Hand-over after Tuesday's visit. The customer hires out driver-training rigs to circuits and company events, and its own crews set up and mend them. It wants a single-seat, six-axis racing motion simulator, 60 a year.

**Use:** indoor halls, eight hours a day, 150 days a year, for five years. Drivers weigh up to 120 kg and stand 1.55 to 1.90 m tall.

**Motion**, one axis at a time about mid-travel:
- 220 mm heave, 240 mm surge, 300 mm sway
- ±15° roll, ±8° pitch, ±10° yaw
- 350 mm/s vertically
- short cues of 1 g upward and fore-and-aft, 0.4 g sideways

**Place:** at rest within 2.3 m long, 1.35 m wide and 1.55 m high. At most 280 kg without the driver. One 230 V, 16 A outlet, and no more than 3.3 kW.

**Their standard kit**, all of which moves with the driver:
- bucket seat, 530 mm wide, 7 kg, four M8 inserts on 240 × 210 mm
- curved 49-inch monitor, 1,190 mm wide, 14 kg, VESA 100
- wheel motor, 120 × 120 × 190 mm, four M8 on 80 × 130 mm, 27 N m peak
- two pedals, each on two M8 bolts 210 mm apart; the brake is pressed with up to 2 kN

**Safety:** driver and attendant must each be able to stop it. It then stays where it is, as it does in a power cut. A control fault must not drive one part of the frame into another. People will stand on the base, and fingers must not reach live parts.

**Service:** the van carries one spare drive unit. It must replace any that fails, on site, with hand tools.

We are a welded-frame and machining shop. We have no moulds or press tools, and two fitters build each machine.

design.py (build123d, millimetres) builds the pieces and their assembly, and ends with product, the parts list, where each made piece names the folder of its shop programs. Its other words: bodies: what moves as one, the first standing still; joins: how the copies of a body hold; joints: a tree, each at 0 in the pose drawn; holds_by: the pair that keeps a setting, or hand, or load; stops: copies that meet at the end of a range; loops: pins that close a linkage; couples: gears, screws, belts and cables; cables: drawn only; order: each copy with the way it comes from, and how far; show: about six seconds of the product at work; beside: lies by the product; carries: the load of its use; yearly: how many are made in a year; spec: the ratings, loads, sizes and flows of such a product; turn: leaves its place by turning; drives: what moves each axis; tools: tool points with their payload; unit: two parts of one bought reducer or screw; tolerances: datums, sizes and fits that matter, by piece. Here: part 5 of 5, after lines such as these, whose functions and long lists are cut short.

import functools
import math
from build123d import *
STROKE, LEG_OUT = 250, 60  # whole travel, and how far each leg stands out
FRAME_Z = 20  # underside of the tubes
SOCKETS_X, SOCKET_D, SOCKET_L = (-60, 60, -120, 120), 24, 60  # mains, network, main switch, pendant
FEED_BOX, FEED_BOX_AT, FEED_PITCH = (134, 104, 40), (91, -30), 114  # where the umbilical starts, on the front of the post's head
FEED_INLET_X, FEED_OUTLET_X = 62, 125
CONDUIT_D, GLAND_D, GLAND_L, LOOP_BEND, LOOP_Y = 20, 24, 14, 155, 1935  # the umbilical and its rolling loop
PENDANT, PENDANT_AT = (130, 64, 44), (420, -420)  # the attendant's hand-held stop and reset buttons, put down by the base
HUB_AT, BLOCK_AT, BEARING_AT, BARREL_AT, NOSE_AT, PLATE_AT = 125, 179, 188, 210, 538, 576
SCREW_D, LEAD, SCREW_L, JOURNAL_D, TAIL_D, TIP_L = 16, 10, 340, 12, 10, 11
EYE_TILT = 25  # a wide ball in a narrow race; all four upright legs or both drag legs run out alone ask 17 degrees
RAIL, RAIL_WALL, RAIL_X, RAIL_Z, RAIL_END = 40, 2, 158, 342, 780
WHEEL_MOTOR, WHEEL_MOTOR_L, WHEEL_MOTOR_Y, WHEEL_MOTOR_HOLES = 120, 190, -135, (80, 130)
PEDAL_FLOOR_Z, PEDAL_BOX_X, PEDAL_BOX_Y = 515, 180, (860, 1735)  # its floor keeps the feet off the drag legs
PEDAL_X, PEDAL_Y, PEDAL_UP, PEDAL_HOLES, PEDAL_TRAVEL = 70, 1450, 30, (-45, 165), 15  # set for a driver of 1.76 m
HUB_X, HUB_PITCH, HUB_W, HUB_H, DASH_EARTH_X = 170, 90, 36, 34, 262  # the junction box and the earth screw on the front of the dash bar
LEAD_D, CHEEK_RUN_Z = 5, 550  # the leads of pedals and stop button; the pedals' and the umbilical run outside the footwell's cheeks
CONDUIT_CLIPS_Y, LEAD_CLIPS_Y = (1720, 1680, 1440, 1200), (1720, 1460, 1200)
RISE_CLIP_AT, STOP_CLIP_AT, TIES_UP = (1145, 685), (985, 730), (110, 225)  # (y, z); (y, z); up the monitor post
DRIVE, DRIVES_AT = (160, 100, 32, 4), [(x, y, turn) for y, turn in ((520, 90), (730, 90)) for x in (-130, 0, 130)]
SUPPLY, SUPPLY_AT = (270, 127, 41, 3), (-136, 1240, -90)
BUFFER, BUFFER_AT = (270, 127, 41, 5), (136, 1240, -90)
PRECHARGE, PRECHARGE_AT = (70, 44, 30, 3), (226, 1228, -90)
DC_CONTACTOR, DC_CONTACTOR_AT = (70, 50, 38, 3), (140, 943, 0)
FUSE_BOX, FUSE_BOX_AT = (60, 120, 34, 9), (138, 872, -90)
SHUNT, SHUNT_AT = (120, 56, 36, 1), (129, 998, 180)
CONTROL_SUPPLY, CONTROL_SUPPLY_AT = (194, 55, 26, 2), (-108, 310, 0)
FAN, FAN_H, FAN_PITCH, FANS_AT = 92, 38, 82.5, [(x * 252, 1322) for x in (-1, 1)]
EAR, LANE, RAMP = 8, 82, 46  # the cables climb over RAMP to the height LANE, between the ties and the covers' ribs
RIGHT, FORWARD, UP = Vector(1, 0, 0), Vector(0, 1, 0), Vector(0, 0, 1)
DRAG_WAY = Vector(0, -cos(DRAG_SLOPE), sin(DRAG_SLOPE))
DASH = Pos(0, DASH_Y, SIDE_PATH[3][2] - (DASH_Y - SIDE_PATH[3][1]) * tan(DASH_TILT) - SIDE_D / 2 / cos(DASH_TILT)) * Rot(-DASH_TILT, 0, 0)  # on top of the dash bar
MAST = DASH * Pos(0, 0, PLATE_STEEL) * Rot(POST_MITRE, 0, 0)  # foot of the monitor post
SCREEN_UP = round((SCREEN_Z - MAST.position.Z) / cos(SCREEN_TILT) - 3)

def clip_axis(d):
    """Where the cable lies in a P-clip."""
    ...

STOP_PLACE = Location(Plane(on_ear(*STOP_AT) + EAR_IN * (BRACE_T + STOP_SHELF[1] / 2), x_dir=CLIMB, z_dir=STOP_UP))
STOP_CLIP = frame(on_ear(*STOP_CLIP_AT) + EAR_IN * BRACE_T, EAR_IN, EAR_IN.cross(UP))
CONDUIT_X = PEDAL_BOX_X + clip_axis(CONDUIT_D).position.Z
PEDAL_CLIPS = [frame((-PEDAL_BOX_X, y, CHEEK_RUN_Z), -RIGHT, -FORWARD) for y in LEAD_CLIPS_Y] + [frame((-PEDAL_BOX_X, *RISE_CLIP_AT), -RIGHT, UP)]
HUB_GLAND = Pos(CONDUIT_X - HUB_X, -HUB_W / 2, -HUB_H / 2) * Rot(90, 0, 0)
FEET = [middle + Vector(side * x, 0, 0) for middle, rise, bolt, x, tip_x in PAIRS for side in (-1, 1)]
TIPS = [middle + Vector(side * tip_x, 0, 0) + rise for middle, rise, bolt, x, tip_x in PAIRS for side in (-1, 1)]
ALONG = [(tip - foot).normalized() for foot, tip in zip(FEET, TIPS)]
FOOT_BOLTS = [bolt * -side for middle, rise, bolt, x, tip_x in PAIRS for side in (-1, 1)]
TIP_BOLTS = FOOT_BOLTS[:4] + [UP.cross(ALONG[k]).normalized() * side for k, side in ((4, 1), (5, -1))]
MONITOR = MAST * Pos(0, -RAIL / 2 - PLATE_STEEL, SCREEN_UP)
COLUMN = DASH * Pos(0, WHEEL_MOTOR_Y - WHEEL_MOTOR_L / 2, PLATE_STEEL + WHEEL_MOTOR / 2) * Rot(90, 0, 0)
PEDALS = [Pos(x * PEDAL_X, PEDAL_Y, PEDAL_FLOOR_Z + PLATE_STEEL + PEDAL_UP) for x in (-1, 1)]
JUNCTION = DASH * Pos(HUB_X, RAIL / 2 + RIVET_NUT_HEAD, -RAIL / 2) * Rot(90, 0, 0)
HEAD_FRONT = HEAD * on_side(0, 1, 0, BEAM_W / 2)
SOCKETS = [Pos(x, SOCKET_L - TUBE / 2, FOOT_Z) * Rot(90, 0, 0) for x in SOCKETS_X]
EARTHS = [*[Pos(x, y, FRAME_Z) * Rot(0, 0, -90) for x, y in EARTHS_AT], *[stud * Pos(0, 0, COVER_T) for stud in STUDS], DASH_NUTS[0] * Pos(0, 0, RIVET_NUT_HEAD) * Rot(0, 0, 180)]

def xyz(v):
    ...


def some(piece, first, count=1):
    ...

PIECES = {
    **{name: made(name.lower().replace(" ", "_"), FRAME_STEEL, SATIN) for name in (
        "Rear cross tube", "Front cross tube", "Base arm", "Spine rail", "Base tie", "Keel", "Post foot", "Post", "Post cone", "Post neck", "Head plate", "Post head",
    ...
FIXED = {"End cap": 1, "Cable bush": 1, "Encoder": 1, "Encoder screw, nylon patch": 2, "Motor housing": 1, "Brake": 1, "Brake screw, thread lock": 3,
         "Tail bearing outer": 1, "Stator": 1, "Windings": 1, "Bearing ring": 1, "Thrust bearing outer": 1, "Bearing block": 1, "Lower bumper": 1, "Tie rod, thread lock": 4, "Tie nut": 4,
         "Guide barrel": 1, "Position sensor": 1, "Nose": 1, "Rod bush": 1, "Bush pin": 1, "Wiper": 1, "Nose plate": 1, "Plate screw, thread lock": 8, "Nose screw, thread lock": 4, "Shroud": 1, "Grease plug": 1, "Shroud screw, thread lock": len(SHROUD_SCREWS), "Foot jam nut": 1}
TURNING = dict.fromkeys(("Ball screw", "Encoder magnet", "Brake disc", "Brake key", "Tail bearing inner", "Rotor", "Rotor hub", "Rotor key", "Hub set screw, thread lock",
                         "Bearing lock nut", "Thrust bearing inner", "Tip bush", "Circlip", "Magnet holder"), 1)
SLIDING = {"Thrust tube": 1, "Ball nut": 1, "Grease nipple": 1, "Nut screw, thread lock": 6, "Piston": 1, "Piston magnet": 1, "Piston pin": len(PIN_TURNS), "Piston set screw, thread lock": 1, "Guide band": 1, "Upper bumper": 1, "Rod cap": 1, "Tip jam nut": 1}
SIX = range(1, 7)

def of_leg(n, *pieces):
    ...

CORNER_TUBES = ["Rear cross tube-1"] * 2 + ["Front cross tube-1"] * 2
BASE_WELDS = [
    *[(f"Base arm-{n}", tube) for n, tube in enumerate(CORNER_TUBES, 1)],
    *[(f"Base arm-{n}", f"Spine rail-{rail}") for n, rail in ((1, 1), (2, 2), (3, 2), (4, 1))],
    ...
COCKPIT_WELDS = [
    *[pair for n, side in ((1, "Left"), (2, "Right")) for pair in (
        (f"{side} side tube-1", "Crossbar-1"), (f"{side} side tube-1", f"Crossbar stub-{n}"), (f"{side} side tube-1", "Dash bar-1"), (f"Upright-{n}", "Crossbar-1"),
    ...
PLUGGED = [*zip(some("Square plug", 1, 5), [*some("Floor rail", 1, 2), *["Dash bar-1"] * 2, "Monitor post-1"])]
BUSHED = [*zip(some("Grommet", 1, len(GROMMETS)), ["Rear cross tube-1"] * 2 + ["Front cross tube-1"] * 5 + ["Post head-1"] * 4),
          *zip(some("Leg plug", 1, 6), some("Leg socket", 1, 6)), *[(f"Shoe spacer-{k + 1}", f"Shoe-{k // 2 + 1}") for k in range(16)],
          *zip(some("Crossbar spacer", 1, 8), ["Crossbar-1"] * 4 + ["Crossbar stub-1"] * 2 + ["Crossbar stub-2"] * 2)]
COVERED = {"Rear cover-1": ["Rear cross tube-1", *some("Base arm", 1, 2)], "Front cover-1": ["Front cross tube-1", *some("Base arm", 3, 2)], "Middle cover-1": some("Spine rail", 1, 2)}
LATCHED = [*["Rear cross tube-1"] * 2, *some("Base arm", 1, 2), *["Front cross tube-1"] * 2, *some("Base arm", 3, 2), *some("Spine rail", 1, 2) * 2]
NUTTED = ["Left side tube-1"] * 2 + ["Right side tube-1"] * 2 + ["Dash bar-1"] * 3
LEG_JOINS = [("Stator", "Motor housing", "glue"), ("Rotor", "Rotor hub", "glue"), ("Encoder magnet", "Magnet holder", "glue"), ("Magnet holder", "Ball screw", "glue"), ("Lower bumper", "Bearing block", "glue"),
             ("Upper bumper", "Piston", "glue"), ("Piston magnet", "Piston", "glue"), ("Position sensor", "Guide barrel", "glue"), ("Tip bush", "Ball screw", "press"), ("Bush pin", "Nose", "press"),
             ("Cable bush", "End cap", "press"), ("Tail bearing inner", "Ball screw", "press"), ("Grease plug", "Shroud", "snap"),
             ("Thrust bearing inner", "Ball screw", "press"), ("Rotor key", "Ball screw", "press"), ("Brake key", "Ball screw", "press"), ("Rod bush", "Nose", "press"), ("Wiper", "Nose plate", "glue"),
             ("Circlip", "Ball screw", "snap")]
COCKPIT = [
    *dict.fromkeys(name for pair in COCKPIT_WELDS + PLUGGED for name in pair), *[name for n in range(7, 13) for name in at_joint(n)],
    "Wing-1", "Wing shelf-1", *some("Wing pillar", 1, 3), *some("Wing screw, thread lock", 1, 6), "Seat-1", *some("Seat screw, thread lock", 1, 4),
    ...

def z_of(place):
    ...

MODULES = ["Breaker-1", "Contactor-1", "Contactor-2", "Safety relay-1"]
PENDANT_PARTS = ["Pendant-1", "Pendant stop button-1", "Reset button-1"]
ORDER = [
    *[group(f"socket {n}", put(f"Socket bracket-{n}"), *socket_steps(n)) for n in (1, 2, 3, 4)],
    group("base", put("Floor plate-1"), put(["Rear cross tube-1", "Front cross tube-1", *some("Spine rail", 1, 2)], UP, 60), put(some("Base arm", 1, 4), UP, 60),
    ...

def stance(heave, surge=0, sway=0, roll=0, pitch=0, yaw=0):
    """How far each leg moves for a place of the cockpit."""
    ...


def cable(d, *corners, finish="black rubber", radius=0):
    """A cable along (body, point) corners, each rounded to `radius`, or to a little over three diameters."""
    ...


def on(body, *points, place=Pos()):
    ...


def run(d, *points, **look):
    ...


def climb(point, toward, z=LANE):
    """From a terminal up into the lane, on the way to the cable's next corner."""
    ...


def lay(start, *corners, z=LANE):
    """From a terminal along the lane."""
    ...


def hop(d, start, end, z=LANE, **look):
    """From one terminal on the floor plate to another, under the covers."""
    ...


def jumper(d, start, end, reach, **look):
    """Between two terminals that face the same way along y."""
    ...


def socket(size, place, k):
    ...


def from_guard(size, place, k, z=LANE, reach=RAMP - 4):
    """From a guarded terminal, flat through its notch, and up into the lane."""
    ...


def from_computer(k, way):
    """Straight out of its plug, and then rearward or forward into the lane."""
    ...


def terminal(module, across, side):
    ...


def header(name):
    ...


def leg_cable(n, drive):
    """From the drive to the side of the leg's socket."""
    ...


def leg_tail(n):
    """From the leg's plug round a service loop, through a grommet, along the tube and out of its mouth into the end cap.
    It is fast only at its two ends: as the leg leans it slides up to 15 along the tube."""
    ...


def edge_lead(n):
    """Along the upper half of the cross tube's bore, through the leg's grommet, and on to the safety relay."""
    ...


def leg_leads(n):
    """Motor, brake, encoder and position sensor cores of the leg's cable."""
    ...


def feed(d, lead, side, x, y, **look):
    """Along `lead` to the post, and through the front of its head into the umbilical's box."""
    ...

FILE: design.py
def umbilical():
    """One corrugated conduit. It rolls in a free loop of 770, ahead of the base and clear of the covers, between ends that are 140 to 610 apart;
    from there it is clipped along the footwell's right cheek."""
    start, end = (HEAD_FRONT * Pos(FEED_OUTLET_X, 0, FEED_BOX[2] + GLAND_L)).position, JUNCTION * HUB_GLAND * Pos(0, 0, GLAND_L)
    low, corner = start + DRAG_WAY * ((LOOP_Y - start.Y) / DRAG_WAY.Y), Plane.XY.offset(CHEEK_RUN_Z).intersect(Axis(end.position, z_of(end)))
    gland, bend, _, *loop = cable(CONDUIT_D, *on("base", start, low), *on("cockpit", (CONDUIT_X, LOOP_Y, CHEEK_RUN_Z), (CONDUIT_X, CONDUIT_CLIPS_Y[0], CHEEK_RUN_Z)), radius=LOOP_BEND)["through"]
    clipped = cable(CONDUIT_D, *on("cockpit", (CONDUIT_X, CONDUIT_CLIPS_Y[1], CHEEK_RUN_Z), corner, end.position), finish="black plastic")
    return clipped | {"through": [gland, bend, *loop, *clipped["through"]]}


HUB_LEFT, HUB_RIGHT = (HUB_X + way * (HUB_PITCH / 2 + 6) for way in (-1, 1))
WHEEL_MOTOR_END = WHEEL_MOTOR_Y + WHEEL_MOTOR_L / 2


def to_wheel_motor(d, y, up):
    return cable(d, *on("cockpit", (HUB_LEFT, y, -12), (48, y, -12), (48, y, up), (48, WHEEL_MOTOR_END, up), place=DASH))


def to_monitor(d, y, aside, down):
    """Up the right of the monitor post, under its ties."""
    x = (RAIL + d) / 2
    return cable(d, *on("cockpit", (HUB_LEFT, y, -27), (x, y, -27), (x, y, 20), place=DASH), *on("cockpit", (x, aside, 85), (x, aside, SCREEN_UP - down), place=MAST),
                 *on("cockpit", (x, -16, -down), place=MONITOR))


def pedal_plug(n, x):
    return (PEDALS[n] * Pos(x, 147, 60)).position


def pedal_lead():
    """From the wheel motor, clipped along the outside of the left cheek, to the throttle; its loop behind the pedals lets them go to every hole."""
    rise, end, loop = (PEDAL_CLIPS[-1] * clip_axis(LEAD_D)).position, pedal_plug(1, 8), PEDAL_BOX_Y[1] + 40
    down = (DASH * Pos(-30, 48, -RAIL / 2)).position
    return cable(LEAD_D, *on("cockpit", (-30, WHEEL_MOTOR_END, 30), (-30, 48, 30), place=DASH), *on("cockpit", down, (rise.X, rise.Y, down.Z), (rise.X, rise.Y, CHEEK_RUN_Z),
                 (rise.X, loop, CHEEK_RUN_Z), (end.X, loop, end.Z), end))


def stop_lead():
    """From the driver's stop button, along the inside of the right brace and under the dash bar."""
    return cable(LEAD_D, *on("cockpit", (32, -14, 18), (52, -14, 18), place=STOP_PLACE), *on("cockpit", (0, -25, 0), (0, 25, 0), place=STOP_CLIP * clip_axis(LEAD_D)),
                 *on("cockpit", (HUB_RIGHT + 26, 45, -56), (HUB_RIGHT + 26, 45, -RAIL / 2), (HUB_RIGHT, 45, -RAIL / 2), place=DASH))


LUGS = [(place * Pos(14, 0, 2.1)).position for place in EARTHS]
RED, GREEN = {"finish": "red plastic"}, {"finish": "green plastic"}
INLET, NETWORK, SWITCH, PENDANT_SOCKET = (place.position for place in SOCKETS)
PENDANT_GLAND = Vector(PENDANT_AT[0] - PENDANT[0] / 2 - 20, PENDANT_AT[1], PENDANT[2] / 2)


def to_buffer(supply, buffer, reach, **look):
    return run(7, *from_guard(SUPPLY, SUPPLY_AT, supply, LANE + 6, reach), *from_guard(BUFFER, BUFFER_AT, buffer, LANE + 6, reach)[::-1], **look)


def onward(d, lead, end, **look):
    """From the end of `lead`, along the lane and down to a terminal."""
    last = Vector(lead[-1])
    return run(d, *lead, *climb(end, tuple(last), last.Z)[::-1], **look)


def cover_earth(start, end):
    """With a loop, so that the cover lifts before its wire is undone."""
    down, up = start - FORWARD * 26, end + FORWARD * 16
    return run(3, start, down, (down.X, down.Y, LANE), (up.X, up.Y, LANE), up, end, **GREEN)


# Rail 230 V 16 A: inlet, main switch, breaker; then control supply and computer, and through two contactors in series the motor supply and the cockpit
#   (wheel motor, monitor). All at once they take 3.3 kW, 14.4 A. Cables 3 x 1.5 mm2, and 3 x 1 to control supply, computer, wheel motor and monitor.
# Rail 48 V: supply (42 A, 10 mm2), buffer (100 A fuse, 16 mm2), DC contactor, fuse box; from there 30 A and 2 x 4 mm2 to each drive and to the shunt.
#   A leg's motor draws 12 A at its rated force and 33 A at peak; at full speed its drive then takes 14 A or 39 A from the rail. No stroke lasts over 0.6 s at that speed:
#   six legs at 14 A draw the buffer down by 2 V and lose 3 V more in it, and four at 39 A bring the laden cockpit to full speed in 10 ms.
#   The buffer also takes what the legs give back (1.1 kJ, 2 V, for a whole stroke at rated force); the shunt, on the drives' side, takes it when the contactor is open.
#   After a stop the drives' link capacitors (13 mF in all) run down. At a reset the safety relay first closes the precharge unit, which bridges the DC contactor by 10 ohm:
#   4.8 A at most, 15 J, 0.13 s. The contactor closes 0.6 s later, across 0.5 V, on 6 A. Guards cover all terminals that a stop leaves live, and no cover comes off without a key.
# Rail 24 V 8.4 A: control supply to controller board, both fans (0.5 A each) and safety relay. A cable from the relay runs along the drives, in one sheath with the CAN bus,
#   and brings their logic supply, their torque enable, and the switched 24 V with which they lift the brakes (0.62 A each).
# Leg: one hybrid cable holds three phases (1.5 mm2), the brake's pair, the encoder's six cores (5 V, ground, clock and data pairs) and the position sensor's three (24 V, ground, 4-20 mA), and is plugged in under an end cover, or behind the post's head.
#   The encoder counts turns without power, so each leg's length is known at switching on, and nothing homes.
# Stop: the driver's button and the pendant's are in series in the safety relay's two channels. It drops all three contactors, the precharge relay, the torque enable and the brakes' 24 V,
#   and tells the controller. It does the same on a drive's fault, when a leg's encoder and position sensor differ by over 3 mm, or when the six safe positions leave the allowed mixes, whatever the controller asks.
#   The four safety edges have two inputs of their own, and owe nothing to the encoders; with the reset button held, the legs creep off an edge.
#   After a stop or a power cut it closes only on the pendant's reset button, and only if the contactors' mirror contacts have fallen back.
# Cockpit: mains, video with USB, the stop loop and earth run up the post to the umbilical's box, and in one conduit to the junction box;
#   from there mains and USB go to the wheel motor, and mains and video to the monitor.
#   The brake pedal plugs into the throttle, and that into the wheel motor; the wheel is wireless.
# Earth: from the inlet to its own screw in the floor plate; from further screws there to the cockpit's dash bar and to a stud in each cover, all on bare metal.
# Air: in by the rear floor slots and the middle cover's louvres, over drives, computer and supplies, and out by both fans; their 170 m3/h carry 700 W at 12 K.
CABLES = [
    jumper(8, INLET, SWITCH - UP * 5, 30),
    run(8, SWITCH + UP * 5, SWITCH + Vector(0, 34, 5), terminal(0, -1, -1) - FORWARD * 34, terminal(0, -1, -1)),
    run(3, INLET - UP * 8, INLET + Vector(0, 12, -8), LUGS[0] - FORWARD * 14, LUGS[0], **GREEN),
    run(5, NETWORK, NETWORK + FORWARD * 30, (NETWORK.X, 120, LANE), *from_computer(0, -1)[::-1]),
    *[jumper(4, terminal(k, across, side), terminal(k + 1, across, side), side * (20 + 4 * across)) for k, side in ((0, 1), (1, -1)) for across in (-1, 1)],
    onward(7, [*from_guard(CONTROL_SUPPLY, CONTROL_SUPPLY_AT, 0), (21, 245, LANE), (-130, 245, LANE)], terminal(0, 0, 1)),
    run(7, *lay(terminal(0, 0, 1), (-150, 260), (52, 440)), *from_computer(1, -1)[::-1]),
    onward(8, from_guard(SUPPLY, SUPPLY_AT, 0), terminal(2, 0, 1)),
    to_buffer(1, 1, 58, **RED), to_buffer(2, 0, 46),
    run(8, *from_guard(BUFFER, BUFFER_AT, 3), (218, 1020, LANE), *from_guard(DC_CONTACTOR, DC_CONTACTOR_AT, 2, reach=53)[::-1], **RED),
    run(8, *from_guard(DC_CONTACTOR, DC_CONTACTOR_AT, 0, reach=53), (218, 880, LANE), socket(FUSE_BOX, FUSE_BOX_AT, 7), **RED),
    onward(8, from_guard(BUFFER, BUFFER_AT, 2), socket(FUSE_BOX, FUSE_BOX_AT, 8)),
    run(4, *from_guard(BUFFER, BUFFER_AT, 4), (213, 1073, LANE), *from_guard(PRECHARGE, PRECHARGE_AT, 0)[::-1], **RED),
    onward(4, [*from_guard(PRECHARGE, PRECHARGE_AT, 1), (226, 890, LANE)], socket(FUSE_BOX, FUSE_BOX_AT, 7), **RED),
    onward(4, [*from_guard(PRECHARGE, PRECHARGE_AT, 2), (238, 480, LANE)], terminal(3, -1, 1)),
    *[hop(10, socket(FUSE_BOX, FUSE_BOX_AT, k), socket(DRIVE, DRIVES_AT[drive], 1), LANE - 13 * (drive == 5)) for k, drive in enumerate((3, 4, 0, 1, 2, 5))],
    hop(10, socket(FUSE_BOX, FUSE_BOX_AT, 6), socket(SHUNT, SHUNT_AT, 0)),
    hop(5, terminal(3, 1, 1), socket(DRIVE, DRIVES_AT[0], 3), LANE - 6),
    *[onward(4, from_guard(CONTROL_SUPPLY, CONTROL_SUPPLY_AT, 1, LANE - 6), end) for end in (header("24 V"), terminal(3, 1, 1), *[Vector(x, y - FAN / 2 + 1, FRAME_Z + FAN_H) for x, y in FANS_AT])],
    *[jumper(4, terminal(3, -1, 1), terminal(k, -1, 1), 30) for k in (1, 2)], onward(4, [*from_guard(DC_CONTACTOR, DC_CONTACTOR_AT, 1, reach=65), (230, 480, LANE)], terminal(3, -1, 1)),
    hop(3, terminal(3, 1, 1), header("stop"), LANE - 20), run(4, *from_computer(2, -1), (60, 400, LANE), *climb(header("USB"), (60, 400))[::-1]),
    *[hop(5, start, socket(DRIVE, place, 2), LANE - 6) for start, place in zip([header("CAN"), *[socket(DRIVE, place, 3) for place in DRIVES_AT[::-1]]], DRIVES_AT[::-1])],
    run(6, PENDANT_SOCKET, PENDANT_SOCKET + FORWARD * 40, terminal(3, 1, -1) - FORWARD * 30, terminal(3, 1, -1)),
    run(6, PENDANT_SOCKET - FORWARD * (SOCKET_L - 12), PENDANT_SOCKET - FORWARD * 130, (PENDANT_SOCKET.X, -220, 3), (PENDANT_SOCKET.X, PENDANT_AT[1], 3),
        (PENDANT_GLAND.X - 110, PENDANT_AT[1], 3), PENDANT_GLAND - RIGHT * 30, PENDANT_GLAND),
    *[leg_cable(n, drive) for n, drive in zip(SIX, (0, 2, 3, 5, 1, 4))],
    *[lead for n in SIX for lead in (leg_tail(n), *leg_leads(n))], *[edge_lead(n) for n in (1, 2, 3, 4)],
    feed(8, lay(terminal(2, 0, 1), (-100, 1100)), -1, -4, -4.6), feed(6, from_computer(3, 1), 1, 3.6, -3.6), feed(4, lay(terminal(3, 0, 1), (20, 1100)), 1, 2, -9),
    feed(3, [LUGS[1], LUGS[1] - FORWARD * 26, (LUGS[1].X, LUGS[1].Y - 26, LANE), (-205, 400, LANE)], -1, -10, -0.5, **GREEN),
    *[cover_earth(LUGS[k], LUGS[k + 3]) for k in (2, 3, 4)],
    umbilical(), cable(3, *on("cockpit", LUGS[8], LUGS[8] - RIGHT * (LUGS[8].X - HUB_RIGHT)), **GREEN), stop_lead(),
    to_wheel_motor(7, 33, 70), to_wheel_motor(4, 45, 95), to_monitor(6, 33, -3.5, 108), to_monitor(7, 45, 3.5, 95),
    pedal_lead(), cable(4, *on("cockpit", *[pedal_plug(n, x) + FORWARD * y for n, x, y in ((0, 0, 0), (0, 0, 24), (1, -8, 24), (1, -8, 0))])),
]

product = {
    "name": "Six-axis racing motion simulator",
    "yearly": 60,
    "pieces": PIECES,
    "bodies": {
        "base": ["Floor plate-1"],
        **{f"barrel {n}": [*of_leg(n, *FIXED), f"Rod end-{n}"] for n in SIX},
        **{f"screw {n}": of_leg(n, *TURNING) for n in SIX},
        **{f"rod {n}": [*of_leg(n, *SLIDING), f"Rod end-{n + 6}"] for n in SIX},
        "cockpit": COCKPIT, "wheel": ["Wheel motor rotor-1", "Steering wheel-1", *some("Wheel screw, thread lock", 1, 6)], "brake pedal": ["Pedal arm-1"], "throttle pedal": ["Pedal arm-2"]},
    "joins": [
        *[[*pair, "weld"] for pair in BASE_WELDS + COCKPIT_WELDS], *[[*pair, "press"] for pair in PLUGGED + BUSHED],
        *[[f"{a}-{n}", f"{b}-{n}", how] for n in SIX for a, b, how in LEG_JOINS],
        *[[f"Foot sole-{n}", f"Foot pad-{n}", "glue"] for n in (1, 2, 3, 4)],
        *[[pin, f"{piece}-{n}", "press"] for n in SIX for pin in of_leg(n, "Piston pin") for piece in ("Piston", "Thrust tube")],
        *[[f"Safety edge-{n}", tube, "glue"] for n, tube in enumerate(CORNER_TUBES, 1)], *[[tie, "Monitor post-1", "tie"] for tie in some("Cable tie", 1, len(TIES_UP))],
        *[[module, "DIN rail-1", "snap"] for module in MODULES], ["Access plug-1", "Post head-1", "snap"],
        *[[f"Latch rivet-{2 * k + n}", tube, "stake"] for k, tube in enumerate(LATCHED) for n in (1, 2)],
        *[[f"Rivet nut-{n}", tube, "crimp"] for n, tube in enumerate(NUTTED, 1)],
        *[[f"Earth stud-{n}", cover, "press"] for n, cover in enumerate(COVERED, 1)],
        *[[cover, tube, "rests"] for cover, tubes in COVERED.items() for tube in tubes]],  # the latches also draw each cover down
    # Each leg has its whole stroke, but not in every mix with the others. The controller keeps the mix; if it or an encoder errs, a corner leg that leans 11 degrees
    # further inward lands its end cap on a safety edge, which stops all six before the cap meets the tube or a front leg the post's head.
    "joints": [
        *[joint for n, foot, along, bolt in zip(SIX, FEET, ALONG, FOOT_BOLTS) for joint in (
            {"name": f"foot {n}", "type": "ball", "on": "base", "moves": f"barrel {n}", "at": xyz(foot), "axis": xyz(bolt), "range": {"tilt": [-EYE_TILT, EYE_TILT], "lean": [-EYE_TILT, EYE_TILT], "turn": [-12, 12]}},
            {"name": f"leg {n}", "type": "slide", "on": f"barrel {n}", "moves": f"rod {n}", "at": xyz(foot + along * PLATE_AT), "axis": xyz(along), "range": [-LEG_OUT, STROKE - LEG_OUT]},
            {"name": f"motor {n}", "type": "hinge", "on": f"barrel {n}", "moves": f"screw {n}", "at": xyz(foot + along * BEARING_AT), "axis": xyz(along)})],
        {"name": "tip 1", "type": "ball", "on": "rod 1", "moves": "cockpit", "at": xyz(TIPS[0]), "axis": xyz(TIP_BOLTS[0]), "range": {"tilt": [-EYE_TILT, EYE_TILT], "lean": [-EYE_TILT, EYE_TILT], "turn": [-20, 20]}},
        {"name": "steering", "type": "hinge", "on": "cockpit", "moves": "wheel", "at": xyz(COLUMN.position), "axis": xyz(-z_of(COLUMN)), "range": [-450, 450]},
        *[{"name": name, "type": "hinge", "on": "cockpit", "moves": f"{name} pedal", "at": xyz(place.position), "axis": [-1, 0, 0], "range": [0, PEDAL_TRAVEL],
           "holds_by": [f"Pedal base-{n}", f"Pedal arm-{n}"]}  # the pedal's own spring holds it on its rest stop
          for n, name, place in zip((1, 2), ("brake", "throttle"), PEDALS)]],
    "loops": [{"type": "ball", "between": [f"rod {n}", "cockpit"], "at": xyz(TIPS[n - 1]), "axis": xyz(TIP_BOLTS[n - 1])} for n in SIX[1:]],
    "couples": [{"follows": f"motor {n}", "drive": f"leg {n}", "ratio": -360 / LEAD, "between": [f"Ball screw-{n}", f"Ball nut-{n}"], "unit": True} for n in SIX],
    "stops": [  # the controller ends the stroke; the bumpers stand SPARE beyond it
        *[stop for n in SIX for stop in ({"joint": f"leg {n}", "at": -LEG_OUT, "between": [f"Piston-{n}", f"Lower bumper-{n}"]},
                                         {"joint": f"leg {n}", "at": STROKE - LEG_OUT, "between": [f"Upper bumper-{n}", f"Nose-{n}"]})],
        *[{"joint": name, "at": end, "between": [f"Pedal arm-{n}", f"Pedal base-{n}"]} for n, name in ((1, "brake"), (2, "throttle")) for end in (0, PEDAL_TRAVEL)]],
    "drives": [
        *[{"joint": f"leg {n}", "by": [f"Stator-{n}", f"Rotor-{n}"], "rated": 1400, "peak": 3900, "speed": 400, "brake": True} for n in SIX],
        {"joint": "steering", "by": ["Wheel motor-1", "Wheel motor rotor-1"], "rated": 12, "peak": 27, "speed": 1800}],
    "tools": [{"on": "Seat-1", "at": [0, 470, 452], "payload_kg": 120}],
    "carries": [{"on": ["Seat-1"], "newtons": 1200}],
    "tolerances": {"together": [["Piston", "Thrust tube"]]},
    "beside": PENDANT_PARTS,
    "cables": CABLES,
    "order": ORDER,
    "show": [
        {"move": stance(60, surge=30, pitch=4) | {"throttle": PEDAL_TRAVEL, "brake": 0, "steering": 0}, "seconds": 1.3},
        {"move": stance(70, surge=-70, sway=40, roll=-6, pitch=-3, yaw=-4) | {"throttle": 0, "brake": PEDAL_TRAVEL, "steering": 110}, "seconds": 1.6},
        {"move": stance(115, surge=-45, sway=-40, roll=6, yaw=4) | {"throttle": PEDAL_TRAVEL / 2, "brake": 0, "steering": -110}, "seconds": 1.7},
        {"move": stance(0) | {"throttle": 0, "steering": 0}, "seconds": 1.4}],
    "spec": {
        "grams": 240000,
        "volts": 230, "watts": 3300, "mates": [["Monitor plate-1", "VESA 100"]],
        "loads": [{"joint": "steering", "newton_metres": 27}, {"on": "Pedal base-1", "newtons": 2000, "way": [0, 1, 0]}]},
}
